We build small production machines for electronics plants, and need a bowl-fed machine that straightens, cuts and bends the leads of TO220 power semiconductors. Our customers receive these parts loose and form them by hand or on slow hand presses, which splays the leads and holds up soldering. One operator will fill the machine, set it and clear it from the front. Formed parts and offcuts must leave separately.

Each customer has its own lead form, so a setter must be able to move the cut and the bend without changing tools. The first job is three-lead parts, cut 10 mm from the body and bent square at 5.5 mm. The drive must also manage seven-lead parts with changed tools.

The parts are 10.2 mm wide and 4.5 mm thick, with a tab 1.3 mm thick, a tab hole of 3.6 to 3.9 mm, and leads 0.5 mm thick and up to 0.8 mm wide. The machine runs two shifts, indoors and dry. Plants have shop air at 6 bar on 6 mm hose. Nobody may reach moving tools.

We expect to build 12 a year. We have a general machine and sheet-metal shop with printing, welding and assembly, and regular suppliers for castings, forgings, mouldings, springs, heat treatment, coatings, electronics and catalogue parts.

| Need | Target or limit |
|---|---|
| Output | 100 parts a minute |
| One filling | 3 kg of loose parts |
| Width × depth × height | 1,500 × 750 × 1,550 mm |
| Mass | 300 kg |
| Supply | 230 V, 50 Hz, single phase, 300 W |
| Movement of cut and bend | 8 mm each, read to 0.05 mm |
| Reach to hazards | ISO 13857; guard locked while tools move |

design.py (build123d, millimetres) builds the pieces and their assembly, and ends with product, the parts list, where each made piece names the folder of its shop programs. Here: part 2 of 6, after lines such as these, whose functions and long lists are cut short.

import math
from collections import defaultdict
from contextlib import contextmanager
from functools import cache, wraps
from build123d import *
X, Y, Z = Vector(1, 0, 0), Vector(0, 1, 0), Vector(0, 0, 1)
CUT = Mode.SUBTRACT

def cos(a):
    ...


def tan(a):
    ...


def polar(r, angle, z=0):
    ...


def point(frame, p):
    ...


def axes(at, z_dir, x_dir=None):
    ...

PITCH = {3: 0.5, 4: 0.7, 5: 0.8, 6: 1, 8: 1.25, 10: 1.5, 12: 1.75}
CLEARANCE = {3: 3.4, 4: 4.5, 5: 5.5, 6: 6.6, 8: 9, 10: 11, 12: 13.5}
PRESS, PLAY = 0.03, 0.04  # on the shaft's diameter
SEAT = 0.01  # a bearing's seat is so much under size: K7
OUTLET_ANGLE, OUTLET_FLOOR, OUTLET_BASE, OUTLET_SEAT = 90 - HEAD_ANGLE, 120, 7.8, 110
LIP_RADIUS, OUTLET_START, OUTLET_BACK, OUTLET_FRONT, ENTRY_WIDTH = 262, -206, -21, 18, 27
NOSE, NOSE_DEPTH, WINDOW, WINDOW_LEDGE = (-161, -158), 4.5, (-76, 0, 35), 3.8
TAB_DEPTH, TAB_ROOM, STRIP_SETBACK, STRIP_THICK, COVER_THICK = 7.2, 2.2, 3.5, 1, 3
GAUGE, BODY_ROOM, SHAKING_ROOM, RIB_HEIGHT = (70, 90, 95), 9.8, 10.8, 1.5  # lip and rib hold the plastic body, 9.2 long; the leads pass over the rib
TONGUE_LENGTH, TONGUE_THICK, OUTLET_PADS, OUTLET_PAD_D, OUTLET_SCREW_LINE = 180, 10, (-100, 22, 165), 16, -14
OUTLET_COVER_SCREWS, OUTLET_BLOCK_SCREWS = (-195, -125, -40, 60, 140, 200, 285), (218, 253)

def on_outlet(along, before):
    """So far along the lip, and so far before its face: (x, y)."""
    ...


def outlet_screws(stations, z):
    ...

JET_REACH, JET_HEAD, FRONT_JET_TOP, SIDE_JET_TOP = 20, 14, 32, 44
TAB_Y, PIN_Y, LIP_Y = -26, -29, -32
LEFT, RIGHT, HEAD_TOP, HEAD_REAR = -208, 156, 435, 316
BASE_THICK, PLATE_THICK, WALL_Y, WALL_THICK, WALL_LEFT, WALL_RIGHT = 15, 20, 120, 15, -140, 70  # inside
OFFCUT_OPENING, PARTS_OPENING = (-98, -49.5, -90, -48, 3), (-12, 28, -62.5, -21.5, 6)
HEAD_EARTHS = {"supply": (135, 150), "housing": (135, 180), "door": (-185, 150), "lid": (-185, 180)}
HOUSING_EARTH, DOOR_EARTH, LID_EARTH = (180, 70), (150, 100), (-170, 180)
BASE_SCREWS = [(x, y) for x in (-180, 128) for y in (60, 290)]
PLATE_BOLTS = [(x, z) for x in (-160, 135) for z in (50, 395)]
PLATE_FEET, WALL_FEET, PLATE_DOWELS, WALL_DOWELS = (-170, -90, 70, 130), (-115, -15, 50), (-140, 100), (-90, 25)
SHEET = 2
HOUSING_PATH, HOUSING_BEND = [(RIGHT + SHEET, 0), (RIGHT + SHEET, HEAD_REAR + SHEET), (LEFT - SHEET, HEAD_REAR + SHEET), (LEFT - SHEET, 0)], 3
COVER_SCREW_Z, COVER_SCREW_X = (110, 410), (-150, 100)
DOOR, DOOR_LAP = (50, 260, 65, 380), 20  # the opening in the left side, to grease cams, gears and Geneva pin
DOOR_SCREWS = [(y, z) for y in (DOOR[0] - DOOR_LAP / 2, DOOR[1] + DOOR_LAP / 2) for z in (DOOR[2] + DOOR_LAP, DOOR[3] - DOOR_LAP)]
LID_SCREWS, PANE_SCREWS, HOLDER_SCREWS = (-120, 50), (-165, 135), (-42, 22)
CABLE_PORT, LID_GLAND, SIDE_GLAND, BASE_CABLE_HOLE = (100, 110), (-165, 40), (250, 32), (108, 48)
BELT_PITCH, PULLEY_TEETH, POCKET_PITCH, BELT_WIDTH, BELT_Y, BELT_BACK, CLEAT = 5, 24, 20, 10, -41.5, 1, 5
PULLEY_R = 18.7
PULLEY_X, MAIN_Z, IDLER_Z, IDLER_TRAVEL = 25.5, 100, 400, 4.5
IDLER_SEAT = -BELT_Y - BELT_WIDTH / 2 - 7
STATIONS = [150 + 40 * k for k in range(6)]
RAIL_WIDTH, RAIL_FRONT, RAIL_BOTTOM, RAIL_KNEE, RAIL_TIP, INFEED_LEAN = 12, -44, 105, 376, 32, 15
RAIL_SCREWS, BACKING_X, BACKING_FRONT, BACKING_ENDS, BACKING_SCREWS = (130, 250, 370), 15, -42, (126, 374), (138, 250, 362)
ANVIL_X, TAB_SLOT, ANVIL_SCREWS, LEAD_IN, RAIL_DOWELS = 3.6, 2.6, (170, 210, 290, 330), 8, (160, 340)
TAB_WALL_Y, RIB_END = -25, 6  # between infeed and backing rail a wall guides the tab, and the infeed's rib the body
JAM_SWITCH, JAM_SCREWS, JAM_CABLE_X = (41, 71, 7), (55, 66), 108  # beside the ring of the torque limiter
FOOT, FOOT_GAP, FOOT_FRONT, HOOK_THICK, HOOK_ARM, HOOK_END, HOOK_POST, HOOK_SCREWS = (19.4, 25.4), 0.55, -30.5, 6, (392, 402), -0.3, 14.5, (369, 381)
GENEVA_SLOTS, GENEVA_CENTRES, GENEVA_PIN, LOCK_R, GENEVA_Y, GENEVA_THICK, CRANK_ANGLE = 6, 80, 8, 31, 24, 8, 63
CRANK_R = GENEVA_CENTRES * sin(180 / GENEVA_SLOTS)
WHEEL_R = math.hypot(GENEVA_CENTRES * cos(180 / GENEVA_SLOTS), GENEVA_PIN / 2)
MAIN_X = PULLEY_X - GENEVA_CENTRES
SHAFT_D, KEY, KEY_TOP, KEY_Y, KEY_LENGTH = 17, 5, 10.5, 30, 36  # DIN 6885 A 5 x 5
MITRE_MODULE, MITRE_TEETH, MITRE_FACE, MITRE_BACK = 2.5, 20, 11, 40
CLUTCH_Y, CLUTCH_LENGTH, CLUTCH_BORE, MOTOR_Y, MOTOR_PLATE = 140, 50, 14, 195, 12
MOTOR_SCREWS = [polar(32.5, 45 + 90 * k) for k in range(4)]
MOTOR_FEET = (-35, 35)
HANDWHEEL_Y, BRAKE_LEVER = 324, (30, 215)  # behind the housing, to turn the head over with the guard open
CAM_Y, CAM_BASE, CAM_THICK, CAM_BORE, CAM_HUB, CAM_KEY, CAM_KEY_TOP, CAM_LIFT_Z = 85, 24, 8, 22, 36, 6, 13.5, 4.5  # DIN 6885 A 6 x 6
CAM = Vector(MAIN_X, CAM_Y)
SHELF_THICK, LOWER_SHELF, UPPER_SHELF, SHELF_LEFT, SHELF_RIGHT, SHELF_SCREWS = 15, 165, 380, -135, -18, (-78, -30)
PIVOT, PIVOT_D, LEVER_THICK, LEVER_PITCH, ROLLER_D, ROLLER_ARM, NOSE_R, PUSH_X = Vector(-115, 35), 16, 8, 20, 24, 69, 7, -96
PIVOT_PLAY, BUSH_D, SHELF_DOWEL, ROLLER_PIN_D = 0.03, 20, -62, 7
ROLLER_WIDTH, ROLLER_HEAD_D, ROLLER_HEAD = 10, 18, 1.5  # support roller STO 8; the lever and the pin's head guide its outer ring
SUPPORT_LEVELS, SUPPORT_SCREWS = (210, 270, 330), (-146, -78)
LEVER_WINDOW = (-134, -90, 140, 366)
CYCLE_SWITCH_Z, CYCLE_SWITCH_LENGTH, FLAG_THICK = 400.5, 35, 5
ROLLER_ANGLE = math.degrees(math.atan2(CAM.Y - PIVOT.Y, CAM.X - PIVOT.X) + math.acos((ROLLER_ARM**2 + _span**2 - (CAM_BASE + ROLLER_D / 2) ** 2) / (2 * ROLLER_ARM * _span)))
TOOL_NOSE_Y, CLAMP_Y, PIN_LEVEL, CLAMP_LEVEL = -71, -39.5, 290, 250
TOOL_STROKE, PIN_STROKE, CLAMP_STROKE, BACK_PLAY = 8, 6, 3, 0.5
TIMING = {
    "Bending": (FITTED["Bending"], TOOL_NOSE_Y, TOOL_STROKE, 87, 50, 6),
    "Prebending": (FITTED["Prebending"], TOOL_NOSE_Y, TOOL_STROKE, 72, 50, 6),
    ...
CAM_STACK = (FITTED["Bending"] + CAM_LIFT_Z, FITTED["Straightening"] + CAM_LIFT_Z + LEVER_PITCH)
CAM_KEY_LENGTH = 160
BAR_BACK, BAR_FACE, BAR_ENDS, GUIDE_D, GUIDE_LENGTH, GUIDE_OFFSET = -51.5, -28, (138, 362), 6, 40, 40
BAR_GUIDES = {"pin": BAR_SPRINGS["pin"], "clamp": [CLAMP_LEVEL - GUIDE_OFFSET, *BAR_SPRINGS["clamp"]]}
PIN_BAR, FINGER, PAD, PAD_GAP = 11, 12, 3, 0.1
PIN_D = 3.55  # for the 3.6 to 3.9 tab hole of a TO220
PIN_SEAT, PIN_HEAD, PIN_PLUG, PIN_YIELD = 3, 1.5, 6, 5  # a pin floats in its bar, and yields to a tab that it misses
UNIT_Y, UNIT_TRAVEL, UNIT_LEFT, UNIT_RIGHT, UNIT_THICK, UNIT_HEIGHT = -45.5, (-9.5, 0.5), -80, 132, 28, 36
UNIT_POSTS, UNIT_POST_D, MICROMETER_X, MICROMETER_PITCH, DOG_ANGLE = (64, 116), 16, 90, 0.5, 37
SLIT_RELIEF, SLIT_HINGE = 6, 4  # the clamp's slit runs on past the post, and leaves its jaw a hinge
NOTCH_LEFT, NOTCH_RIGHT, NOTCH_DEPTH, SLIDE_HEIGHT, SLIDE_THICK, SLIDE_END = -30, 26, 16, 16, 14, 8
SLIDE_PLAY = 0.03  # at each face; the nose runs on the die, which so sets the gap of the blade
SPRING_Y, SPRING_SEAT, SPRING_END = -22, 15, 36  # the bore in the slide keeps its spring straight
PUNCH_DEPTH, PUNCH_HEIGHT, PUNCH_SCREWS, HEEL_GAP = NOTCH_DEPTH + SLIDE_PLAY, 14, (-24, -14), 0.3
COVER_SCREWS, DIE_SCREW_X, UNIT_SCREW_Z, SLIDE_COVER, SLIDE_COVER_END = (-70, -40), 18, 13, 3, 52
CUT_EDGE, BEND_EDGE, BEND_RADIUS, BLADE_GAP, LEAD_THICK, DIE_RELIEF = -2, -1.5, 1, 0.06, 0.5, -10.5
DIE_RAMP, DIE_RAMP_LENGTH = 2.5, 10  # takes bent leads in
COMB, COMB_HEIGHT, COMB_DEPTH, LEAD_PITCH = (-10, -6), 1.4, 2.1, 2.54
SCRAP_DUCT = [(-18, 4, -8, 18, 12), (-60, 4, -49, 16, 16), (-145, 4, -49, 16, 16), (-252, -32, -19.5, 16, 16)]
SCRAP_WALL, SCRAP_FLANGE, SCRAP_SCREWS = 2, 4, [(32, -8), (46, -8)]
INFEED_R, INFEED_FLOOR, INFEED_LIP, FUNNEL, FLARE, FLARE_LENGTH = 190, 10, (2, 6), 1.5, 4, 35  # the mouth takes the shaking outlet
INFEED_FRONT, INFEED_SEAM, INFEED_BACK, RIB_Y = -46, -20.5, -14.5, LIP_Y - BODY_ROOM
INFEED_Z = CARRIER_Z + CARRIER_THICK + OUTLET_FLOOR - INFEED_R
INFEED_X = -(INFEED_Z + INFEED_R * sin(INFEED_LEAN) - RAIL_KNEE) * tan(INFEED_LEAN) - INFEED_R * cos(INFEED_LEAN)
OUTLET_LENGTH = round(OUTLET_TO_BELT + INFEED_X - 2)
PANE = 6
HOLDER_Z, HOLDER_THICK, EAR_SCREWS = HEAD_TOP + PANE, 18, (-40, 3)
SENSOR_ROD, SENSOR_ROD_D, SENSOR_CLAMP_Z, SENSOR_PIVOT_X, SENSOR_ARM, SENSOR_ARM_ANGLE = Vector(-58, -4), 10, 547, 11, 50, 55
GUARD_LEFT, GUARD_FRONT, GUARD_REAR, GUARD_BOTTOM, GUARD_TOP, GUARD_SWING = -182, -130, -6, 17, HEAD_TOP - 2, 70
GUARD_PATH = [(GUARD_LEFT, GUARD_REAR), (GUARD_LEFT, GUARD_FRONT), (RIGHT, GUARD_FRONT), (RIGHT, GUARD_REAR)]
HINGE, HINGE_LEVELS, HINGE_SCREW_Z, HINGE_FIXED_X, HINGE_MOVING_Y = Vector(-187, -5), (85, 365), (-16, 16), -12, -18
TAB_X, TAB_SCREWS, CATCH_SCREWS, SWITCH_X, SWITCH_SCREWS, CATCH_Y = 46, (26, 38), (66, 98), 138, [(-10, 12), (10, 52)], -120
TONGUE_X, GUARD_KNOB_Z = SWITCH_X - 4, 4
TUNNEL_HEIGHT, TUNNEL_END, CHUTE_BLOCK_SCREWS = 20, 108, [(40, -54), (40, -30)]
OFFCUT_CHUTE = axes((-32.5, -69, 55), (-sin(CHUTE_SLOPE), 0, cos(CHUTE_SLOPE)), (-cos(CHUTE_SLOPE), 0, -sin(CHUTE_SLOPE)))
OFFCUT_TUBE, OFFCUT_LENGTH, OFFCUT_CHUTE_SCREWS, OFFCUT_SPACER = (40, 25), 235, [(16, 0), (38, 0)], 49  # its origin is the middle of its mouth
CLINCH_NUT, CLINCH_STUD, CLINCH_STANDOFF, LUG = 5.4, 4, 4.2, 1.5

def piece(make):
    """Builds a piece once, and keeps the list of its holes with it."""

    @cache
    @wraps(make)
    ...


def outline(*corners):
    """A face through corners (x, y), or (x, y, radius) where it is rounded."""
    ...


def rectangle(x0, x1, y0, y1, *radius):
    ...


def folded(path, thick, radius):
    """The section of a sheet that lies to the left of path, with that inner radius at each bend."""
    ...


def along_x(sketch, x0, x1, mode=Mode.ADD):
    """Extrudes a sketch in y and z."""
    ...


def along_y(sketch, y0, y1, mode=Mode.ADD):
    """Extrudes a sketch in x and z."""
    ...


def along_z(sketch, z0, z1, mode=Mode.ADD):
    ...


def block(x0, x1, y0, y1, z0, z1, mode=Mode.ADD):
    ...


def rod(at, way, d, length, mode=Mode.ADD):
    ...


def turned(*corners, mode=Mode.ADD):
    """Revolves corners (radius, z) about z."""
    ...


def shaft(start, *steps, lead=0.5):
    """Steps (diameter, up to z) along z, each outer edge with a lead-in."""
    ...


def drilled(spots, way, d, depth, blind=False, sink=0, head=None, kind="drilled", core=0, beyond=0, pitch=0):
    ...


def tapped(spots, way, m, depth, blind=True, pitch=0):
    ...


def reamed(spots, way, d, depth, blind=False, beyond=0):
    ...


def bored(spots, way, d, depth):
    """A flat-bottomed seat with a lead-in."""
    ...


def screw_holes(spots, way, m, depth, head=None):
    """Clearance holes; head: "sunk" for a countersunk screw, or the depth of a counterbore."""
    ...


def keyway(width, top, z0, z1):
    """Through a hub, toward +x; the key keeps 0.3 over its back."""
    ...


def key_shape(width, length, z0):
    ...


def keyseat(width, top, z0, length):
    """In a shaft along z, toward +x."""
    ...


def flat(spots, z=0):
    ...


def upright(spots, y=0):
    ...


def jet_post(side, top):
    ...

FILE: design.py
@piece
def make_front_jet_post():
    top = FRONT_JET_TOP
    with BuildPart() as post:
        jet_post(outline((0, -13), (14, -13), (14, top, 3), (-28, top), (-28, top - JET_HEAD), (0, top - JET_HEAD, 3)), top)
    return post.part


@piece
def make_side_jet_post():
    top = SIDE_JET_TOP
    with BuildPart() as post:
        jet_post(outline((0, -35, 3), (-25, -35), (-25, -52), (14, -52, 3), (14, top, 3), (-28, top), (-28, top - JET_HEAD), (0, top - JET_HEAD, 3)), top)
    return post.part


def outlet_band(*corners):
    """A face through corners (along, before); a side that keeps its distance from the lip follows the arc."""
    edges = []
    for (a, u), (b, v) in zip(corners, [*corners[1:], corners[0]]):
        for p, q in ([(a, 0), (0, b)] if u == v and a * b < 0 else [(a, b)]):
            start, end = on_outlet(p, u), on_outlet(q, v)
            edges.append(Edge.make_three_point_arc(start, on_outlet((p + q) / 2, u), end) if u == v and min(p, q) < 0 else Edge.make_line(start, end))
    return Face(Wire(edges))


def from_outlet_back(*front):
    """All along the outlet, from its back edge to these corners."""
    return outlet_band((OUTLET_LENGTH, OUTLET_BACK), (OUTLET_START, OUTLET_BACK), (OUTLET_START, front[0][1]), *front, (OUTLET_LENGTH, front[-1][1]))


@piece
def make_outlet_rail():
    (opens, closes, shut), (narrow, ends, wide) = WINDOW, GAUGE
    with BuildPart() as rail:
        along_z(from_outlet_back((opens, ENTRY_WIDTH), (opens, WINDOW_LEDGE), (closes, WINDOW_LEDGE), (shut, OUTLET_FRONT)), -OUTLET_BASE, 0)
        along_z(from_outlet_back((0, -TAB_DEPTH)), 0, TAB_ROOM)
        rib = outlet_band((shut, OUTLET_FRONT), (narrow, BODY_ROOM), (ends, BODY_ROOM), (wide, SHAKING_ROOM), (OUTLET_LENGTH, SHAKING_ROOM), (OUTLET_LENGTH, OUTLET_FRONT))
        along_z(rib, 0, RIB_HEIGHT)
        screw_holes(outlet_screws((*OUTLET_PADS, *OUTLET_BLOCK_SCREWS), TAB_ROOM), -Z, 5, OUTLET_BASE + TAB_ROOM, "sunk")
        tapped(outlet_screws(OUTLET_COVER_SCREWS, TAB_ROOM), -Z, 4, OUTLET_BASE + TAB_ROOM, blind=False)
    return rail.part


def lip_sheet(setback, thick):
    along_z(from_outlet_back((NOSE[0], -NOSE_DEPTH), (NOSE[1], -setback)), 0, thick)
    drilled(outlet_screws(OUTLET_COVER_SCREWS, thick), -Z, 5.5, thick)  # wide, to set the lip


@piece
def make_tab_strip():
    """Holds a tab down. It stands back from the lip, so that no part hangs on by a corner."""
    with BuildPart() as strip:
        lip_sheet(STRIP_SETBACK, STRIP_THICK)
    return strip.part


@piece
def make_outlet_cover():
    """Its edge is the lip, with the nose; the lane before it is open."""
    with BuildPart() as cover:
        lip_sheet(0, COVER_THICK)
    return cover.part


@piece
def make_outlet_block():
    """Stiffens the free end of the outlet."""
    root, end = TONGUE_LENGTH + 2, OUTLET_BLOCK_SCREWS[1] + 16
    with BuildPart() as gusset:
        along_y(outline((root, 0), (root, -16), (end - 31, -28), (end, -28, 3), (end, 0)), -OUTLET_BACK - 30, -OUTLET_BACK)
        tapped(outlet_screws(OUTLET_BLOCK_SCREWS, 0), -Z, 5, 12)
    return gusset.part


# ---------------------------------------------------------------- Head: frame

SHAFT_AXES = [(MAIN_X, MAIN_Z), (PULLEY_X, MAIN_Z)]
SHELF_SPOTS = [(x, z + SHELF_THICK / 2) for z in (LOWER_SHELF, UPPER_SHELF) for x in SHELF_SCREWS]
SHELF_DOWELS = [(SHELF_DOWEL, z + SHELF_THICK / 2) for z in (LOWER_SHELF, UPPER_SHELF)]
PLATE_MID, WALL_MID, MOTOR_MID = PLATE_THICK / 2, WALL_Y + WALL_THICK / 2, MOTOR_Y + MOTOR_PLATE / 2
FRAME_DOWELS = [*[(x, PLATE_MID) for x in PLATE_DOWELS], *[(x, WALL_MID) for x in WALL_DOWELS]]
RAIL_SPOTS = [(-RAIL_WIDTH / 2, z) for z in RAIL_SCREWS]
BACKING_SPOTS = [(BACKING_X, z) for z in BACKING_SCREWS]
RAIL_DOWEL_SPOTS, BACKING_DOWEL_SPOTS = ([(x, z) for z in RAIL_DOWELS] for x in (-RAIL_WIDTH / 2, BACKING_X))
SUPPORT_SPOTS = [(x, z) for x in SUPPORT_SCREWS for z in SUPPORT_LEVELS]
HINGE_SPOTS = [(HINGE.X + HINGE_FIXED_X, level + z) for level in HINGE_LEVELS for z in HINGE_SCREW_Z]


def chute_spots(chute, screws):
    return [(p.X, p.Z) for p in (point(chute, (x, 0, z)) for x, z in screws)]


@piece
def make_head_base():
    t = BASE_THICK
    with BuildPart() as base:
        along_z(outline((GUARD_LEFT, GUARD_FRONT, 10), (RIGHT, GUARD_FRONT, 10), (RIGHT, HEAD_REAR, 8), (LEFT, HEAD_REAR, 8), (LEFT, 0), (GUARD_LEFT, 0, 10)), 0, t)
        for opening in (OFFCUT_OPENING, PARTS_OPENING):
            along_z(rectangle(*opening), 0, t, CUT)
        tapped(flat(HEAD_EARTHS.values(), t), -Z, 4, 10)
        screw_holes(flat(CHUTE_BLOCK_SCREWS), Z, 6, t)
        screw_holes([*[(x, PLATE_MID, 0) for x in PLATE_FEET], *[(x, WALL_MID, 0) for x in WALL_FEET], *[(MAIN_X + x, MOTOR_MID, 0) for x in MOTOR_FEET]], Z, 6, t, head=7)
        screw_holes(flat(BASE_SCREWS), Z, 6, t)
        reamed(flat(FRAME_DOWELS, t), -Z, 6, t)
        tapped([*[(x, CATCH_Y, 0) for x in CATCH_SCREWS], *[(SWITCH_X + x, CATCH_Y + y, 0) for x, y in SWITCH_SCREWS]], Z, 4, 10)
        drilled(flat([BASE_CABLE_HOLE]), Z, 10, t)
        tapped([(x, HEAD_REAR, t / 2) for x in COVER_SCREW_X], -Y, 4, 10)
    return base.part


@piece
def make_tool_plate():
    """Bored for six tool units."""
    t = PLATE_THICK
    with BuildPart() as plate:
        along_y(rectangle(LEFT, RIGHT, BASE_THICK, HEAD_TOP), 0, t)
        along_y(rectangle(*LEVER_WINDOW, 9), 0, t, CUT)
        along_y(Pos(PULLEY_X, 0) * key_shape(CLEARANCE[8], CLEARANCE[8] + 2 * IDLER_TRAVEL, IDLER_Z - IDLER_TRAVEL - CLEARANCE[8] / 2), 0, t, CUT)  # the idler moves to tension the belt
        bored(upright(SHAFT_AXES, t), -Y, 32 - SEAT, 9)
        drilled(upright(SHAFT_AXES, t), -Y, 25, t)
        reamed(upright([(x, z) for x in (*UNIT_POSTS, MICROMETER_X) for z in STATIONS], 0), Y, 12, t)
        screw_holes(upright([*RAIL_SPOTS, *BACKING_SPOTS], t), -Y, 5, t, head=6)
        screw_holes(upright([*SHELF_SPOTS, *SUPPORT_SPOTS]), Y, 6, t, head=7)
        reamed(upright([*SHELF_DOWELS, *RAIL_DOWEL_SPOTS, *BACKING_DOWEL_SPOTS]), Y, 6, t)
        screw_holes(upright(PLATE_BOLTS), Y, 6, t)  # hold it for machining
        tapped(upright([*HINGE_SPOTS, *chute_spots(OFFCUT_CHUTE, OFFCUT_CHUTE_SCREWS)]), Y, 4, 12)
        tapped([(x, 0, MAIN_Z) for x in JAM_SCREWS], Y, 3, 8)
        drilled([(JAM_CABLE_X, 0, MAIN_Z)], Y, 8, t)
        tapped([(x, PLATE_MID, BASE_THICK) for x in PLATE_FEET], Z, 6, 15)
        reamed([(x, PLATE_MID, BASE_THICK) for x in PLATE_DOWELS], Z, 6, 11, blind=True)
        tapped([(x, PLATE_MID, HEAD_TOP) for x in (*PANE_SCREWS, *HOLDER_SCREWS)], -Z, 5, 12)
        tapped([(LEFT, PLATE_MID, z) for z in COVER_SCREW_Z], X, 4, 10)
        tapped([(RIGHT, PLATE_MID, COVER_SCREW_Z[1])], -X, 4, 10)
    return plate.part


@piece
def make_gear_wall():
    t = WALL_THICK
    with BuildPart() as wall:
        along_y(rectangle(WALL_LEFT, WALL_RIGHT, BASE_THICK, HEAD_TOP), 0, t)
        along_y(rectangle(-110, 40, 200, 360, 20), 0, t, CUT)  # to oil the cams
        tapped([(CAM.X, 0, CYCLE_SWITCH_Z)], Y, 8, t, blind=False, pitch=1)
        bored(upright(SHAFT_AXES), Y, 32 - SEAT, 9)
        drilled(upright(SHAFT_AXES), Y, 25, t)
        screw_holes(upright(SHELF_SPOTS), Y, 6, t)
        tapped([(x, t / 2, BASE_THICK) for x in WALL_FEET], Z, 6, 15)
        reamed([(x, t / 2, BASE_THICK) for x in WALL_DOWELS], Z, 6, 11, blind=True)
        tapped([(x, t / 2, HEAD_TOP) for x in LID_SCREWS], -Z, 5, 12)
    return wall.part


@piece
def make_motor_bracket():
    """Origin on the main axis; takes the B14 flange of a size 30 worm gearbox."""
    with BuildPart() as bracket:
        along_y(outline((-48, BASE_THICK - MAIN_Z), (48, BASE_THICK - MAIN_Z), (48, 44, 10), (-48, 44, 10)), 0, MOTOR_PLATE)
        bored([(0, MOTOR_PLATE, 0)], -Y, 40, MOTOR_PLATE)
        screw_holes([(p.X, MOTOR_PLATE, p.Y) for p in MOTOR_SCREWS], -Y, 6, MOTOR_PLATE)
        tapped([(x, MOTOR_PLATE / 2, BASE_THICK - MAIN_Z) for x in MOTOR_FEET], Z, 6, 15)
    return bracket.part


def shelf(face, way):
    """Carries a bearing of the camshaft and an end of the levers' rod, both entered from face."""
    block(SHELF_LEFT, SHELF_RIGHT, PLATE_THICK, WALL_Y, 0, SHELF_THICK)
    bored(flat([CAM], face), way, 42 - SEAT, 12)
    rod(flat([CAM])[0], Z, 35, SHELF_THICK, CUT)
    reamed(flat([PIVOT], face), way, PIVOT_D, SHELF_THICK)
    tapped([(x, PLATE_THICK, SHELF_THICK / 2) for x in SHELF_SCREWS], Y, 6, 15)
    tapped([(x, WALL_Y, SHELF_THICK / 2) for x in SHELF_SCREWS], -Y, 6, 12)
    reamed([(SHELF_DOWEL, PLATE_THICK, SHELF_THICK / 2)], Y, 6, 11, blind=True)
    tapped([(SHELF_LEFT, PIVOT.Y, SHELF_THICK / 2)], X, 6, PIVOT.X - SHELF_LEFT - 4, blind=False)


@piece
def make_lower_shelf():
    with BuildPart() as plate:
        shelf(SHELF_THICK, -Z)
    return plate.part


@piece
def make_upper_shelf():
    with BuildPart() as plate:
        shelf(0, Z)
    return plate.part


@piece
def make_rod_support():
    """Bridges the levers' window. With the shelves, three of them back the rod next to each lever."""
    half, (left, right) = LEVER_PITCH / 2 - 0.05, (SUPPORT_SCREWS[0] - 7, SUPPORT_SCREWS[1] + 7)
    with BuildPart() as support:
        back = PIVOT.Y + PIVOT_D
        along_z(outline((left, PLATE_THICK), (right, PLATE_THICK), (right, back - 12), (PIVOT.X + 10, back), (PIVOT.X - 10, back), (left, back - 12)), -half, half)
        reamed(flat([PIVOT], half), -Z, PIVOT_D, 2 * half)
        tapped([(x, PLATE_THICK, 0) for x in SUPPORT_SCREWS], Y, 6, 14)
    return support.part


@piece
def make_housing():
    with BuildPart() as housing:
        along_z(folded(HOUSING_PATH, SHEET, HOUSING_BEND), 1, HEAD_TOP)
        with BuildSketch(Plane.XZ.offset(-HEAD_REAR)):  # the motor's air
            with Locations((-40, 225), (-40, 375)):
                with GridLocations(14, 0, 14, 1):
                    SlotOverall(60, 5, rotation=90)
        extrude(amount=-SHEET, mode=CUT)
        screw_holes([(LEFT - SHEET, PLATE_MID, z) for z in COVER_SCREW_Z], X, 4, SHEET)
        screw_holes([(RIGHT + SHEET, PLATE_MID, COVER_SCREW_Z[1])], -X, 4, SHEET)  # over the control box
        along_x(rectangle(*DOOR, 10), LEFT - SHEET, LEFT, CUT)
        drilled([(LEFT - SHEET, y, z) for y, z in DOOR_SCREWS], X, CLINCH_NUT, SHEET)
        drilled([(RIGHT + SHEET, *HOUSING_EARTH)], -X, CLINCH_STUD, SHEET)
        drilled([(MAIN_X, HEAD_REAR + SHEET, MAIN_Z)], -Y, CLUTCH_BORE + 4, SHEET)
        along_y(Pos(MAIN_X + BRAKE_LEVER[0], 0) * key_shape(10, 30, MAIN_Z + BRAKE_LEVER[1] - 8), HEAD_REAR, HEAD_REAR + SHEET, CUT)
        screw_holes([(x, HEAD_REAR + SHEET, BASE_THICK / 2) for x in COVER_SCREW_X], -Y, 4, SHEET)
        drilled([(RIGHT + SHEET, *CABLE_PORT)], -X, 32, SHEET)
        drilled([(LEFT - SHEET, *SIDE_GLAND)], X, 10, SHEET)
    return housing.part


@piece
def make_door():
    with BuildPart() as door:
        along_x(rectangle(*[edge + side * DOOR_LAP for edge, side in zip(DOOR, (-1, 1, -1, 1))], 8), -SHEET, 0)
        screw_holes([(-SHEET, y, z) for y, z in DOOR_SCREWS], X, 4, SHEET)
        drilled([(-SHEET, *DOOR_EARTH)], X, CLINCH_STUD, SHEET)
    return door.part


@piece
def make_lid():
    """Starts behind the tool plate, and lifts off by itself, to tension the belt."""
    front = PLATE_THICK + 0.5
    with BuildPart() as lid:
        along_z(outline((LEFT - SHEET, front), (RIGHT + SHEET, front), (RIGHT + SHEET, HEAD_REAR + SHEET, 5), (LEFT - SHEET, HEAD_REAR + SHEET, 5)), 0, SHEET)
        screw_holes([(x, WALL_MID, SHEET) for x in LID_SCREWS], -Z, 5, SHEET)
        drilled(flat([LID_EARTH], SHEET), -Z, CLINCH_STUD, SHEET)
        drilled(flat([LID_GLAND], SHEET), -Z, 10, SHEET)
    return lid.part


# ---------------------------------------------------------------- Head: drive


# Keys: width, back from the axis, start, length
CRANK_KEY, WHEEL_KEY, PULLEY_KEY = (KEY, KEY_TOP, KEY_Y, KEY_LENGTH), (KEY, KEY_TOP, GENEVA_Y + 2, 20), (4, 7.5, BELT_Y + 2, 16)

CLUTCH_KEY, MOTOR_KEY, HANDWHEEL_KEY = (KEY, 9, CLUTCH_Y + 2, 18), (KEY, 9, -38, 18), (KEY, 9, HANDWHEEL_Y - MOTOR_Y - MOTOR_PLATE + 3, 18)


@piece
def make_main_shaft():
    """z is the depth behind the tool plate's face."""
    with BuildPart() as main:
        shaft(PLATE_THICK - 9, (15.01, PLATE_THICK), (SHAFT_D - 0.02, WALL_Y), (15.01, WALL_Y + 9), (CLUTCH_BORE - 0.02, CLUTCH_Y + 23))
        keyseat(*CRANK_KEY)
        keyseat(*CLUTCH_KEY)
    return main.part


@piece
def make_belt_shaft():
    with BuildPart() as spindle:
        shaft(BELT_Y - 1, (11.98, BELT_Y + 21), (14.5, PLATE_THICK - 9), (15.01, PLATE_THICK), (SHAFT_D - 0.02, WALL_Y), (15.01, WALL_Y + 9))
        keyseat(*WHEEL_KEY)
        keyseat(*PULLEY_KEY)
    return spindle.part


@piece
def make_geneva_wheel():
    step = 360 / GENEVA_SLOTS
    with BuildPart() as wheel:
        with BuildSketch():
            Circle(WHEEL_R)
            with PolarLocations(GENEVA_CENTRES, GENEVA_SLOTS):
                Circle(LOCK_R + 0.2, mode=CUT)
            with PolarLocations(GENEVA_CENTRES - CRANK_R - 0.5 + 25, GENEVA_SLOTS, step / 2):
                SlotCenterToCenter(50, GENEVA_PIN + 0.6, mode=CUT)
        extrude(amount=GENEVA_THICK)
        rod((0, 0, 0), Z, 40, 24)
        reamed([(0, 0, 24)], -Z, SHAFT_D, 24)
        keyway(KEY, KEY_TOP, 0, 24)
        tapped([(20, 0, 16)], -X, 4, 10, blind=False)
    return wheel.part


CRANK_TOP = 2 * GENEVA_THICK + 4


@piece
def make_geneva_crank():
    """The pin lies toward -x, the keyway opposite. The locking disc is cut away where the wheel passes."""
    with BuildPart() as crank:
        with BuildSketch():
            Circle(LOCK_R)
            with Locations((-GENEVA_CENTRES, 0)):
                Circle(WHEEL_R + 0.6, mode=CUT)
        extrude(amount=GENEVA_THICK + 1)
        with BuildSketch(Plane.XY.offset(GENEVA_THICK + 1)):
            add(link((0, 0), LOCK_R, (-CRANK_R, 0), 10))
        extrude(amount=CRANK_TOP - GENEVA_THICK - 1)
        reamed([(0, 0, 0)], Z, SHAFT_D, CRANK_TOP)
        reamed([(-CRANK_R, 0, GENEVA_THICK + 1)], Z, GENEVA_PIN, CRANK_TOP - GENEVA_THICK - 1)
        keyway(KEY, KEY_TOP, 0, CRANK_TOP)
        tapped([(LOCK_R, 0, 13)], -X, 4, LOCK_R - 10, blind=False)
        tapped([(-CRANK_R - 10, 0, 14.5)], X, 4, 7, blind=False)  # locks the pin
    return crank.part


def link(a, ra, b, rb):
    """Two circles and the tangents between them."""
    a, b = Vector(a), Vector(b)
    way = math.degrees(math.atan2((b - a).Y, (b - a).X))
    side = math.degrees(math.acos((ra - rb) / (b - a).length))
    ends = [(a + polar(ra, way + side), a - polar(ra, way), a + polar(ra, way - side)), (b + polar(rb, way - side), b + polar(rb, way), b + polar(rb, way + side))]
    return Face(Wire([Edge.make_three_point_arc(*ends[0]), Edge.make_line(ends[0][2], ends[1][0]), Edge.make_three_point_arc(*ends[1]), Edge.make_line(ends[1][2], ends[0][0])]))


@piece
def make_idler_stud():
    """z stands out from the tool plate."""
    seat = IDLER_SEAT
    with BuildPart() as stud:
        shaft(0, (22, seat - 3), (12, seat), (8.005, seat + 13.8))  # k5
        tapped([(0, 0, 0)], Z, 8, 15)
        tapped([(0, 0, seat + 13.8)], -Z, 4, 10)
    return stud.part


CAMSHAFT_TOP = UPPER_SHELF + SHELF_THICK + 3
GEAR_SEAT = MAIN_Z + MITRE_BACK
GEAR_KEY, CAMS_KEY = (KEY, KEY_TOP, GEAR_SEAT - 20, 18), (CAM_KEY, CAM_KEY_TOP, CAM_STACK[0] + 12, CAM_KEY_LENGTH)


@piece
def make_camshaft():
    """z is the height over the table."""
    collar = LOWER_SHELF + SHELF_THICK
    with BuildPart() as camshaft:
        shaft(GEAR_SEAT - 22, (SHAFT_D - 0.02, GEAR_SEAT), (19.5, collar - 12), (20.01, collar), (26.5, CAM_STACK[0]), (CAM_BORE - 0.02, UPPER_SHELF), (20.01, UPPER_SHELF + 12), (19.5, CAMSHAFT_TOP))
        keyseat(*GEAR_KEY)
        keyseat(*CAMS_KEY)
        tapped([(0, 0, CAMSHAFT_TOP)], -Z, 6, 14)
    return camshaft.part


def swing(nose_y, stroke):
    """How far a lever turns to push its slide by stroke."""
    x, arm = PUSH_X - NOSE_R - PIVOT.X, PIVOT.Y - nose_y
    return math.degrees(math.asin((stroke + x) / math.hypot(x, arm)) - math.atan2(x, arm))


def cam(job, length=LEVER_PITCH):
    """A harmonic rise, a dwell and a fall, as the roller of the swinging lever meets them. The keyway lies toward +x."""
    _, nose_y, stroke, start, rise, dwell = TIMING[job]

    def roller(turn):
        part = min(max((turn - start) / rise, 0), 1) - min(max((turn - start - rise - dwell) / rise, 0), 1)
        return (PIVOT + polar(ROLLER_ARM, ROLLER_ANGLE + swing(nose_y, stroke) * (1 - cos(180 * part)) / 2) - CAM).rotate(Axis.Z, 90 - turn)

    def flank(turn):
        return roller(turn) - Z.cross(roller(turn + 0.001) - roller(turn - 0.001)).normalized() * (ROLLER_D / 2)

    top, end = start + rise, start + 2 * rise + dwell
    with BuildSketch() as lobe:
        with BuildLine():
            Spline(*[flank(start + rise * k / 16) for k in range(17)])
            ThreePointArc(flank(top), flank(top + dwell / 2), flank(top + dwell))
            Spline(*[flank(top + dwell + rise * k / 16) for k in range(17)])
            ThreePointArc(flank(end), flank((end + start + 360) / 2), flank(start))
        make_face()
    along_z(lobe.sketch, 0, CAM_THICK)
    rod((0, 0, 0), Z, CAM_HUB, length)
    reamed([(0, 0, length)], -Z, CAM_BORE, length)
    keyway(CAM_KEY, CAM_KEY_TOP, 0, length)


@piece
def make_straightening_cam():
    with BuildPart() as disc:
        cam("Straightening")
    return disc.part


@piece
def make_cutting_cam():
    with BuildPart() as disc:
        cam("Cutting", 2 * LEVER_PITCH)
    return disc.part


@piece
def make_prebending_cam():
    with BuildPart() as disc:
        cam("Prebending")
    return disc.part


@piece
def make_bending_cam():
    with BuildPart() as disc:
        cam("Bending", 2 * LEVER_PITCH)
    return disc.part


@piece
def make_pin_cam():
    with BuildPart() as disc:
        cam("Pin")
    return disc.part


@piece
def make_clamp_cam():
    with BuildPart() as disc:
        cam("Clamp", 2 * LEVER_PITCH)
    return disc.part


def sleeve(outside, bore, length):
    turned((bore / 2, 0), (outside / 2 - 0.3, 0), (outside / 2, 0.3), (outside / 2, length - 0.3), (outside / 2 - 0.3, length), (bore / 2, length))


@piece
def make_cam_spacer():
    with BuildPart() as spacer:
        sleeve(26.5, CAM_BORE + 0.1, UPPER_SHELF - CAM_STACK[1])
    return spacer.part


@piece
def make_cycle_flag():
    """Covers the cycle switch while the tools are open."""
    with BuildPart() as flag:
        tip = 8
        along_z(link((0, 0), 14, (CAM_Y - WALL_Y + 1.5 + tip, 0), tip), 0, FLAG_THICK)
        screw_holes([(0, 0, FLAG_THICK)], -Z, 6, FLAG_THICK)
    return flag.part


def lever(nose_y):
    roller, nose = polar(ROLLER_ARM, ROLLER_ANGLE), (PUSH_X - NOSE_R - PIVOT.X, nose_y - PIVOT.Y)
    with BuildSketch() as arms:
        add(link((0, 0), BUSH_D / 2 + 6, roller, 9))
        add(link((0, 0), BUSH_D / 2 + 6, nose, NOSE_R))
    along_z(arms.sketch, -LEVER_THICK / 2, LEVER_THICK / 2)
    reamed([(0, 0, LEVER_THICK / 2)], -Z, BUSH_D, LEVER_THICK)
    reamed([roller + Z * (LEVER_THICK / 2)], -Z, ROLLER_PIN_D, LEVER_THICK)


@piece
def make_tool_lever():
    with BuildPart() as arm:
        lever(TOOL_NOSE_Y)
    return arm.part


@piece
def make_pin_lever():
    with BuildPart() as arm:
        lever(PIN_Y)
    return arm.part


@piece
def make_clamp_lever():
    with BuildPart() as arm:
        lever(CLAMP_Y)
    return arm.part


@piece
def make_lever_spacer():
    with BuildPart() as spacer:
        sleeve(BUSH_D + 2, PIVOT_D + 0.1, LEVER_PITCH - 0.04)
    return spacer.part


@piece
def make_roller_pin():
    half, shank, seat = LEVER_THICK / 2, (ROLLER_PIN_D + PRESS) / 2, (8 - PIVOT_PLAY) / 2  # f7 in the roller, whose inner ring the head holds on the lever
    rim, under, top = ROLLER_HEAD_D / 2, half + ROLLER_WIDTH, half + ROLLER_WIDTH + ROLLER_HEAD
    with BuildPart() as pin:
        head = [(rim - 0.3, under), (rim, under + 0.3), (rim, top - 0.3), (rim - 0.3, top), (0, top)]
        turned((0, -half), (shank - 0.3, -half), (shank, 0.3 - half), (shank, half), (seat, half + 1), (seat, under), *head)
    return pin.part


@piece
def make_pivot_rod():
    with BuildPart() as pivot:
        shaft(0, (PIVOT_D - PIVOT_PLAY, UPPER_SHELF + SHELF_THICK - LOWER_SHELF), lead=1)
    return pivot.part


# ---------------------------------------------------------------- Head: lane, pins and clamps


def on_lane(up, over=0):
    """So far up the leaning lane from the knee, and so high over its floor: (x, z)."""
    return tuple(Vector(0, RAIL_KNEE) + polar(up, 90 + INFEED_LEAN) + polar(over, INFEED_LEAN))[:2]


HOOK_Y = PIN_Y + PIN_BAR / 2
HOOK_SPOTS = [(BAR_BACK + HOOK_POST / 2, z) for z in HOOK_SCREWS]
BAR_DEPTH = BAR_FACE - BAR_BACK
GUIDE_SPOTS = [(y, z) for name, y in (("pin", PIN_Y), ("clamp", CLAMP_Y)) for z in BAR_GUIDES[name]]


@piece
def make_guide_rail():
    """The tabs slide down its right face."""
    inner_knee = (-RAIL_WIDTH, RAIL_KNEE - RAIL_WIDTH * tan(INFEED_LEAN / 2), 80 - RAIL_WIDTH)
    with BuildPart() as rail:
        along_y(outline((-RAIL_WIDTH, RAIL_BOTTOM), (0, RAIL_BOTTOM), (0, RAIL_KNEE, 80), on_lane(RAIL_TIP), on_lane(RAIL_TIP, -RAIL_WIDTH), inner_knee), RAIL_FRONT, 0)
        along_y(outline((-1, BACKING_ENDS[1]), on_lane(RIB_END, RIB_HEIGHT), on_lane(RAIL_TIP, RIB_HEIGHT), on_lane(RAIL_TIP, -2), on_lane(0, -3)), TAB_WALL_Y, 0)
        block(-30, 0, HOOK_Y - 0.3, 0, HOOK_ARM[0] - 4, HEAD_TOP, CUT)  # the queue hook passes
        block(-30, 0, RAIL_FRONT, RIB_Y, RAIL_KNEE, HEAD_TOP, CUT)  # the infeed's rib lies here
        for z in STATIONS:
            block(-RAIL_WIDTH, 0, RAIL_FRONT, RIB_Y, z - 6.5, z + 6.5, CUT)
        reamed([(-RAIL_WIDTH, PIN_Y, z) for z in STATIONS], X, 3.6, RAIL_WIDTH)
        tapped([(-RAIL_WIDTH, y, z) for y, z in GUIDE_SPOTS], X, 5, RAIL_WIDTH, blind=False)
        tapped(upright(RAIL_SPOTS), -Y, 5, 13)
        reamed(upright(RAIL_DOWEL_SPOTS), -Y, 6, 12, blind=True)
    return rail.part

def lead_in(face, depth):
    """The wedge that comes off a guiding face where the parts enter."""
    top = BACKING_ENDS[1]
    return outline((face, top - LEAD_IN), (face + depth, top), (face, top))


@piece
def make_backing_rail():
    """Backs the belt, guides the tabs' ends, and backs the tabs as the pins enter."""
    back, belt, end, step = BACKING_X + 7, PULLEY_X - PULLEY_R + 1.4, TAB_Y + 0.3, BELT_Y + BELT_WIDTH + 0.3
    with BuildPart() as rail:
        along_z(outline((0.1, 0), (0.1, end), (TAB_SLOT, end), (TAB_SLOT, step), (belt, step), (belt, BACKING_FRONT), (back, BACKING_FRONT), (back, 0)), *BACKING_ENDS)
        along_x(lead_in(end, 1.5), 0, TAB_SLOT, CUT)  # for the tab
        along_x(lead_in(step, 3), 0, belt, CUT)  # for the body's shoulder
        drilled([(TAB_SLOT, PIN_Y, z) for z in STATIONS], X, 3.7, back - TAB_SLOT)
        tapped(upright(BACKING_SPOTS), -Y, 5, 13)
        reamed(upright(BACKING_DOWEL_SPOTS), -Y, 6, 12, blind=True)
        tapped(upright([(BACKING_X, z) for z in ANVIL_SCREWS], BACKING_FRONT), Y, 3, 8)
    return rail.part


@piece
def make_anvil_strip():
    with BuildPart() as strip:
        block(ANVIL_X, BACKING_X + 7, RAIL_FRONT, BACKING_FRONT, *BACKING_ENDS)
        along_y(lead_in(ANVIL_X, 0.8), RAIL_FRONT, BACKING_FRONT, CUT)  # for the leads
        along_x(lead_in(BACKING_FRONT, -1.2), ANVIL_X, ANVIL_X + 3, CUT)  # for the body
        screw_holes(upright([(BACKING_X, z) for z in ANVIL_SCREWS], RAIL_FRONT), Y, 3, BACKING_FRONT - RAIL_FRONT, "sunk")
    return strip.part


def bar_back(level):
    """The left edge of a bar, from the top down, with the stem that its lever pushes."""
    return [(BAR_BACK, BAR_ENDS[1]), (BAR_BACK, level + 7, 7), (PUSH_X, level + 7), (PUSH_X, level - 7), (BAR_BACK, level - 7, 7), (BAR_BACK, BAR_ENDS[0])]


def bar_guides(first, *others):
    """The first screw guides a bar; the others keep it from turning."""
    reamed([(BAR_FACE, 0, first)], -X, GUIDE_D, BAR_DEPTH)
    drilled([(BAR_FACE, 0, z) for z in others], -X, GUIDE_D + 0.3, BAR_DEPTH)


@piece
def make_pin_bar():
    ear, top, stop = BAR_BACK + HOOK_POST, HOOK_SCREWS[1] + 8, -RAIL_WIDTH - PIN_STROKE - BACK_PLAY
    boss = [(BAR_FACE, PIN_LEVEL - 4, 7), (stop, PIN_LEVEL - 4), (stop, PIN_LEVEL + 4), (BAR_FACE, PIN_LEVEL + 4, 7)]
    with BuildPart() as bar:
        along_y(outline((ear, BAR_ENDS[1], 7), (ear, top), (BAR_BACK, top), *bar_back(PIN_LEVEL)[1:], (BAR_FACE, BAR_ENDS[0]), *boss, (BAR_FACE, BAR_ENDS[1])), -PIN_BAR / 2, PIN_BAR / 2)
        bar_guides(*BAR_GUIDES["pin"])
        drilled([(BAR_BACK, 0, z) for z in STATIONS], X, 6, PIN_PLUG + 2, blind=True, kind="tapped", core=5, beyond=BAR_DEPTH - PIN_SEAT - PIN_PLUG - 2, pitch=PITCH[6])
        drilled([(BAR_FACE, 0, z) for z in STATIONS], -X, 3.9, PIN_SEAT)
        drilled(upright(HOOK_SPOTS, PIN_BAR / 2), -Y, 5.5, PIN_BAR)  # wide, to set the hook
    return bar.part


@piece
def make_queue_hook():
    """Rides on the pin bar. As the pins leave, the bar's springs press its foot on a tab; as they enter, the queue drops by one part."""
    ear, (low, high) = BAR_BACK + HOOK_POST, HOOK_ARM
    toe, heel = (on_lane(up, FOOT_GAP) for up in FOOT)
    with BuildPart() as hook:
        along_y(outline((BAR_BACK, BAR_ENDS[1]), (ear, BAR_ENDS[1]), (ear, low, 4.5), (HOOK_END, low), (HOOK_END, high), (BAR_BACK, high, 8)), HOOK_Y, HOOK_Y + HOOK_THICK)
        along_y(outline(toe, (HOOK_END, toe[1]), (HOOK_END, heel[1]), heel), FOOT_FRONT, HOOK_Y)
        along_z(rectangle(-12, toe[0] + 2.1, HOOK_Y - 2.3, HOOK_Y, 1.1), low, high, CUT)  # the wall of the guide rail passes
        tapped(upright(HOOK_SPOTS, HOOK_Y), Y, 4, HOOK_THICK, blind=False)
    return hook.part


FINGER_TIP = ANVIL_X - CLAMP_STROKE - PAD - PAD_GAP


@piece
def make_clamp_bar():
    """A finger at each station presses the leads on the anvil, close to the body; the lever pushes in their middle."""
    fingers = [c for z in STATIONS for c in ((BAR_FACE, z - FINGER / 2, 5), (FINGER_TIP, z - FINGER / 2), (FINGER_TIP, z + FINGER / 2), (BAR_FACE, z + FINGER / 2, 5))]
    half = CLAMP_Y - RAIL_FRONT
    with BuildPart() as bar:
        along_y(outline(*bar_back(CLAMP_LEVEL), (BAR_FACE, BAR_ENDS[0]), *fingers, (BAR_FACE, BAR_ENDS[1])), -half, half)
        block(BAR_FACE + 8, 0, BACKING_FRONT - CLAMP_Y, half, *BAR_ENDS, CUT)
        bar_guides(*BAR_GUIDES["clamp"])
    return bar.part


@piece
def make_clamp_pad():
    """The leads press 0.4 into it, with some 50 N."""
    with BuildPart() as pad:
        block(FINGER_TIP, FINGER_TIP + PAD, RAIL_FRONT, BACKING_FRONT, -FINGER / 2, FINGER / 2)
    return pad.part


@piece
def make_index_pin():
    """Its tip stays under the rail's face when a tab under the hook holds the bar 0.8 short of home."""
    tip, back, tail = -BAR_FACE - 1.6, -PIN_SEAT - PIN_HEAD, PIN_PLUG + PIN_YIELD - BAR_DEPTH
    seat = [(r, (2.5 - r) / tan(59) - PIN_SEAT) for r in (2.35, PIN_D / 2)]
    with BuildPart() as pin:
        turned((0, tail), (1.3, tail), (1.6, tail + 0.5), (1.6, back), (2.35, back), *seat, (PIN_D / 2, tip - 2.5), (0.8, tip), (0, tip))
    return pin.part


BAR_SPRING = dict(wire=0.9, outer=9.4, active_coils=6, free_length=22, fitted_length=-RAIL_WIDTH - BAR_FACE)
PIN_SPRING = dict(wire=0.5, outer=4.5, active_coils=10, free_length=18.5, fitted_length=BAR_DEPTH - PIN_PLUG - PIN_SEAT - PIN_HEAD)
SLIDE_SPRING = dict(wire=1, outer=8, active_coils=16, free_length=54, fitted_length=SPRING_END - SLIDE_END + SPRING_SEAT)


def coil(wire, outer, fitted_length, **_):
    """The room that a coil spring takes."""
    turned((outer / 2 - wire, 0), (outer / 2, 0), (outer / 2, fitted_length), (outer / 2 - wire, fitted_length))


@piece
def make_bar_spring():
    with BuildPart() as spring:
        coil(**BAR_SPRING)
    return spring.part


@piece
def make_pin_spring():
    with BuildPart() as spring:
        coil(**PIN_SPRING)
    return spring.part


@piece
def make_slide_spring():
    with BuildPart() as spring:
        coil(**SLIDE_SPRING)
    return spring.part


# ---------------------------------------------------------------- Head: tool units

COVER_SPOTS = [(x, z) for x in COVER_SCREWS for z in (-UNIT_SCREW_Z, UNIT_SCREW_Z)]
DIE_SPOTS = [(DIE_SCREW_X, z) for z in (-UNIT_SCREW_Z, UNIT_SCREW_Z)]
SOCKET_D, SOCKET_END = 17, -UNIT_Y - UNIT_TRAVEL[1]


@piece
def make_unit_post():
    with BuildPart() as post:
        shaft(-PLATE_THICK + 1, (12 + PRESS, 0), (UNIT_POST_D - PLAY, -UNIT_Y - UNIT_TRAVEL[0] + UNIT_THICK), lead=0.8)
    return post.part


@piece
def make_micrometer_socket():
    """Holds the end of the spindle, which turns in it; the tip of a screw runs in the spindle's groove."""
    with BuildPart() as socket:
        shaft(-PLATE_THICK + 1, (12 + PRESS, 0), (SOCKET_D, SOCKET_END), lead=0.8)
        reamed([(0, 0, SOCKET_END)], -Z, 6.4, 12, blind=True, beyond=1)
        tapped([(SOCKET_D / 2, 0, SOCKET_END - 7)], -X, 3, 6.5, blind=False)
    return socket.part


@piece
def make_unit_carrier():
    half, slit = UNIT_HEIGHT / 2, UNIT_POSTS[1]
    with BuildPart() as carrier:
        block(UNIT_LEFT, UNIT_RIGHT, -UNIT_THICK, 0, -half, half)
        block(NOTCH_LEFT, NOTCH_RIGHT, -NOTCH_DEPTH, 0, -half, half, CUT)
        way, end = SLIDE_HEIGHT / 2, SLIDE_END + TOOL_STROKE + 4
        along_y(outline((UNIT_LEFT, -way), (end, -way, 3), (end, way, 3), (UNIT_LEFT, way)), -UNIT_THICK, SLIDE_THICK - UNIT_THICK, CUT)
        along_y(outline((0, -6.5), (SPRING_END, -6.5, 2.2), (SPRING_END, 6.5, 2.2), (0, 6.5)), -UNIT_THICK, SPRING_Y + 4.2, CUT)
        block(slit - 2, slit + 2, -UNIT_THICK, 0, 7.5, half, CUT)  # a screw draws the slit shut on the post
        with BuildSketch(Plane.XZ), Locations((slit, (SLIT_HINGE - half) / 2)):
            SlotOverall(half - SLIT_HINGE, SLIT_RELIEF, rotation=90)
        extrude(amount=UNIT_THICK, mode=CUT)
        reamed(upright([(x, 0) for x in UNIT_POSTS], -UNIT_THICK), Y, UNIT_POST_D, UNIT_THICK)
        reamed([(MICROMETER_X, -UNIT_THICK, 0)], Y, 10, UNIT_THICK)
        tapped(upright(COVER_SPOTS, -UNIT_THICK), Y, 4, 10)
        screw_holes(upright(DIE_SPOTS, -UNIT_THICK), Y, 4, UNIT_THICK - NOTCH_DEPTH)
        tapped(flat(SCRAP_SCREWS, -half), Z, 4, 10)
        tapped([(MICROMETER_X, -20, half)], -Z, 4, half - 4, blind=False)
        screw_holes([(UNIT_RIGHT, -UNIT_THICK / 2, UNIT_SCREW_Z)], -X, 4, UNIT_RIGHT - slit)
        tapped([(slit - 2, -UNIT_THICK / 2, UNIT_SCREW_Z)], -X, 4, 10)
    return carrier.part


SLIDE_FACES = (SLIDE_HEIGHT / 2 - SLIDE_PLAY, SLIDE_PLAY - UNIT_THICK, SLIDE_THICK - UNIT_THICK - SLIDE_PLAY)  # sides, front, rear


@piece
def make_tool_slide():
    half, front, rear = SLIDE_FACES
    with BuildPart() as slide:
        block(PUSH_X, SLIDE_END, front, rear, -half, half)
        block(NOTCH_LEFT + BACK_PLAY, SLIDE_END, -PUNCH_DEPTH, rear, -half, half, CUT)  # the shoulder drives the punch
        screw_holes([(x, front, 0) for x in PUNCH_SCREWS], Y, 4, -front - PUNCH_DEPTH, head=5 - SLIDE_PLAY)
        drilled([(SLIDE_END, SPRING_Y, 0)], -X, 8.5, SPRING_SEAT, sink=9, kind="flat")
    return slide.part


@piece
def make_slide_cover():
    with BuildPart() as cover:
        along_y(rectangle(UNIT_LEFT, SLIDE_COVER_END, -UNIT_HEIGHT / 2, UNIT_HEIGHT / 2, 2), -SLIDE_COVER, 0)
        along_y(rectangle(UNIT_LEFT + 8, NOTCH_LEFT - 2, -3, 3, 2.5), -SLIDE_COVER, 0, CUT)  # to oil the slide
        screw_holes(upright([*COVER_SPOTS, *DIE_SPOTS], -SLIDE_COVER), Y, 4, SLIDE_COVER)
    return cover.part


HEEL = ANVIL_X - TOOL_STROKE - HEEL_GAP  # beyond the leads; it meets the die if the slide is overdriven


NOSE_Y, RELIEF_X, ROOT = -5.5, HEEL - 3, 1.7


def punch(*nose):
    """nose: its outline from the heel to the rear face."""
    back = NOTCH_LEFT + BACK_PLAY
    along_z(outline((back, 0), (back, -PUNCH_DEPTH), (HEEL, -PUNCH_DEPTH), *nose), -PUNCH_HEIGHT / 2, PUNCH_HEIGHT / 2)
    tapped([(x, -PUNCH_DEPTH, 0) for x in PUNCH_SCREWS], Y, 4, 11)


def die(edge, radius=0):
    """The leads come down a ramp and lie on the land behind the edge; the punch passes in front of it. Bent leads have a lead-in beside the edge."""
    top = UNIT_HEIGHT / 2
    relief = [(ANVIL_X, edge, radius) if radius else (ANVIL_X, edge), (ANVIL_X + 8, edge), (ANVIL_X + 8, DIE_RELIEF), (ANVIL_X, DIE_RELIEF)]
    along_z(outline((NOTCH_RIGHT, -NOTCH_DEPTH), (NOTCH_RIGHT, 0), (ANVIL_X, 0), *relief, (ANVIL_X, -NOTCH_DEPTH)), -top, top)
    along_y(outline((ANVIL_X, top - DIE_RAMP_LENGTH), (ANVIL_X + DIE_RAMP, top), (ANVIL_X, top)), -NOTCH_DEPTH, 0, CUT)
    if radius:
        along_x(outline((edge, top - DIE_RAMP_LENGTH), (edge + 0.7, top), (edge, top)), ANVIL_X, ANVIL_X + 8, CUT)
    tapped(upright(DIE_SPOTS, -NOTCH_DEPTH), Y, 4, NOTCH_DEPTH, blind=False)


COMB_GROOVES = [[Vector(HEEL + COMB_HEIGHT - COMB_DEPTH, y, k * LEAD_PITCH) for y in COMB] for k in (-1, 0, 1)]


@piece
def make_straightening_punch():
    """The comb's 60 degree grooves gather splayed leads to their pitch; the flat closes to 0.2 under their thickness, which lever and carrier give."""
    crest, half = HEEL + COMB_HEIGHT, COMB_DEPTH * tan(30)
    with BuildPart() as tool:
        punch((HEEL, COMB[0]), (crest, COMB[0]), (crest, COMB[1]), (HEEL, COMB[1]), (HEEL, 0))
        for start, end in COMB_GROOVES:
            along_y(outline((start.X, start.Z), (crest, start.Z - half), (crest, start.Z + half)), *COMB, CUT)
            with Locations(axes(start, X), axes(end, X)):
                Cone(0, half, COMB_DEPTH, align=(Align.CENTER, Align.CENTER, Align.MIN), mode=CUT)
    return tool.part


@piece
def make_cutting_punch():
    """The blade is bevelled 15 degrees and passes the die by 0.06, or by 0.03 when the cut presses the slide's nose on the die."""
    edge, tip = CUT_EDGE - BLADE_GAP, ANVIL_X - TOOL_STROKE + 2.5
    with BuildPart() as tool:
        punch((HEEL, NOSE_Y, ROOT), (tip - (edge - NOSE_Y) * tan(15), NOSE_Y), (tip, edge), (RELIEF_X, edge, ROOT), (RELIEF_X, 0))
    return tool.part


@piece
def make_prebending_punch():
    edge, tip = BEND_EDGE - LEAD_THICK - 0.1, ANVIL_X - TOOL_STROKE + 1.8
    with BuildPart() as tool:
        punch((HEEL, NOSE_Y, ROOT), (tip, NOSE_Y), (tip, edge - 2), (tip - 2, edge), (RELIEF_X, edge, ROOT), (RELIEF_X, 0))
    return tool.part


@piece
def make_bending_punch():
    edge, tip = BEND_EDGE - LEAD_THICK - 0.1, ANVIL_X - TOOL_STROKE + 4
    with BuildPart() as tool:
        punch((HEEL, NOSE_Y, ROOT), (tip, NOSE_Y), (tip, edge, 1), (RELIEF_X, edge, ROOT), (RELIEF_X, 0))
    return tool.part


@piece
def make_straightening_die():
    with BuildPart() as tool:
        die(COMB[1] + 0.5)
    return tool.part


@piece
def make_cutting_die():
    with BuildPart() as tool:
        die(CUT_EDGE)
    return tool.part


@piece
def make_bending_die():
    with BuildPart() as tool:
        die(BEND_EDGE, BEND_RADIUS)
    return tool.part


@piece
def make_scrap_duct():
    """Hangs under the cutting unit, and moves with its setting."""
    top = SCRAP_DUCT[0][0]
    with BuildPart() as duct:
        along_z(rectangle(10, SCRAP_SCREWS[1][0] + 6, -15, -4, 3), top - SCRAP_FLANGE, top)
        for wall, mode in ((SCRAP_WALL, Mode.ADD), (0, CUT)):
            loft([Pos(x, y, z) * rectangle(-a / 2 - wall, a / 2 + wall, -b / 2 - wall, b / 2 + wall, 1 + wall) for z, x, y, a, b in SCRAP_DUCT], ruled=True, mode=mode)
        block(1, ANVIL_X + 1, CUT_EDGE - 0.8, 0, top - 10, top, CUT)  # the cut leads pass
        screw_holes(flat(SCRAP_SCREWS, top), -Z, 4, SCRAP_FLANGE)
    return duct.part


# ---------------------------------------------------------------- Head: infeed, guard and chutes


INFEED_CENTRE = Vector(INFEED_X, INFEED_Z)
INFEED_SCREWS = [*[tuple(INFEED_CENTRE + polar(INFEED_R - INFEED_FLOOR / 2, a))[:2] for a in (82, 52, 22)], on_lane(RAIL_TIP + 10, -INFEED_FLOOR / 2)]


def infeed_band(inner, outer, flares=(0, 0), end=RAIL_TIP + 0.3):
    """A strip between two heights over the lane's floor, from the outlet round the bend to the guide rail; at the mouth they differ by flares."""
    edges, ends = [], []
    for h, flare in zip((inner, outer), flares):
        mouth = INFEED_CENTRE + Y * (INFEED_R + h + flare)
        throat, middle, knee = (INFEED_CENTRE + polar(INFEED_R + h, a) for a in (84 if flare else 90, 50, INFEED_LEAN))
        edges += [Edge.make_line(mouth, throat)] if flare else []
        edges += [Edge.make_three_point_arc(throat, middle, knee), Edge.make_line(knee, on_lane(end, h))]
        ends.append((mouth, on_lane(end, h)))
    return Face(Wire([*edges, *[Edge.make_line(a, b) for a, b in zip(*ends)]]))


@piece
def make_infeed_back():
    """The web, with the lip that lies over the tabs and guides the bodies' shoulders."""
    with BuildPart() as half:
        with BuildSketch(Plane.XZ.offset(-INFEED_SEAM)) as side:
            add(infeed_band(-INFEED_FLOOR, INFEED_LIP[1]))
            add(rectangle(EAR_SCREWS[0] - 8, EAR_SCREWS[1] + 8, HOLDER_Z + 1, HOLDER_Z + HOLDER_THICK - 1, 3))
            fillet([v for v in side.vertices() if abs(v.Y - HOLDER_Z - HOLDER_THICK / 2) < HOLDER_THICK / 2 and EAR_SCREWS[0] + 2 < v.X < EAR_SCREWS[1] - 5], 3.2)
        extrude(amount=INFEED_SEAM - INFEED_BACK)
        along_y(infeed_band(*INFEED_LIP, flares=(FUNNEL, 0)), LIP_Y, INFEED_SEAM)
        along_z(outline((INFEED_X, LIP_Y), (INFEED_X + FLARE_LENGTH, LIP_Y), (INFEED_X, LIP_Y + FLARE)), INFEED_Z, INFEED_Z + 2 * INFEED_R, CUT)
        screw_holes([(x, INFEED_SEAM, HOLDER_Z + HOLDER_THICK / 2) for x in EAR_SCREWS], Y, 4, INFEED_BACK - INFEED_SEAM)
        screw_holes(upright(INFEED_SCREWS, INFEED_BACK), -Y, 4, INFEED_BACK - INFEED_SEAM, "sunk")
    return half.part


@piece
def make_infeed_front():
    """The floor, with the rib that guides the bodies under their leads, on to the belt."""
    with BuildPart() as half:
        along_y(infeed_band(-INFEED_FLOOR, 0, (0, -FUNNEL)), RIB_Y, INFEED_SEAM)
        along_y(infeed_band(-INFEED_FLOOR, RIB_HEIGHT, (0, -FUNNEL), RIB_END), INFEED_FRONT, RIB_Y)
        tapped(upright(INFEED_SCREWS, INFEED_SEAM), -Y, 4, 12)
    return half.part


@piece
def make_infeed_holder():
    with BuildPart() as holder:
        along_z(rectangle(-75, 35, INFEED_BACK, 18, 3), 0, HOLDER_THICK)
        screw_holes([(x, PLATE_MID, HOLDER_THICK) for x in HOLDER_SCREWS], -Z, 5, HOLDER_THICK, head=7)
        reamed(flat([SENSOR_ROD], HOLDER_THICK), -Z, 8, HOLDER_THICK)
        tapped([(x, INFEED_BACK, HOLDER_THICK / 2) for x in EAR_SCREWS], Y, 4, 12)
    return holder.part


@piece
def make_sensor_rod():
    with BuildPart() as stem:
        shaft(1 - HOLDER_THICK, (8 + PRESS, 0), (SENSOR_ROD_D - PLAY, SENSOR_CLAMP_Z + 13 - HOLDER_Z - HOLDER_THICK))
    return stem.part


@piece
def make_sensor_clamp():
    with BuildPart() as clamp:
        along_y(rectangle(-22, 19, -12, 12, 4), -10, 10)
        reamed([(0, 0, 12)], -Z, SENSOR_ROD_D, 24)
        tapped([(-22, 0, 0)], X, 5, 18, blind=False)
        tapped([(SENSOR_PIVOT_X, 10, 0)], -Y, 5, 20, blind=False)
    return clamp.part


@piece
def make_sensor_arm():
    with BuildPart() as arm:
        along_z(link((0, 0), 11, (SENSOR_ARM, 0), 13), 0, 4)
        screw_holes([(0, 0, 4)], -Z, 5, 4)
        screw_holes([(SENSOR_ARM + x, 0, 4) for x in (-6, 6)], -Z, 4, 4)
    return arm.part


@piece
def make_guard():
    with BuildPart() as guard:
        along_z(folded(GUARD_PATH, PANE, PANE), GUARD_BOTTOM, GUARD_TOP)
        drilled([(GUARD_LEFT, HINGE.Y + HINGE_MOVING_Y, level + z) for level in HINGE_LEVELS for z in HINGE_SCREW_Z], X, 5, PANE)
        drilled([(x, GUARD_FRONT, z) for x in (TAB_X, TONGUE_X) for z in TAB_SCREWS], Y, 5, PANE)
    return guard.part


@piece
def make_guard_roof():
    with BuildPart() as roof:
        along_z(outline((GUARD_LEFT, GUARD_FRONT, 10), (RIGHT, GUARD_FRONT, 10), (RIGHT, PLATE_THICK, 3), (GUARD_LEFT, PLATE_THICK, 3)), 0, PANE)
        front, back = INFEED_FRONT - 1, INFEED_BACK + 1
        along_z(outline((-29, front, 1), (-17, front, 1), (-17, -58, 2), (-9, -58, 2), (-9, back, 1), (-29, back, 1)), 0, PANE, CUT)  # infeed and leads pass, a finger does not
        screw_holes([(x, PLATE_MID, PANE) for x in (*PANE_SCREWS, *HOLDER_SCREWS)], -Z, 5, PANE)
    return roof.part
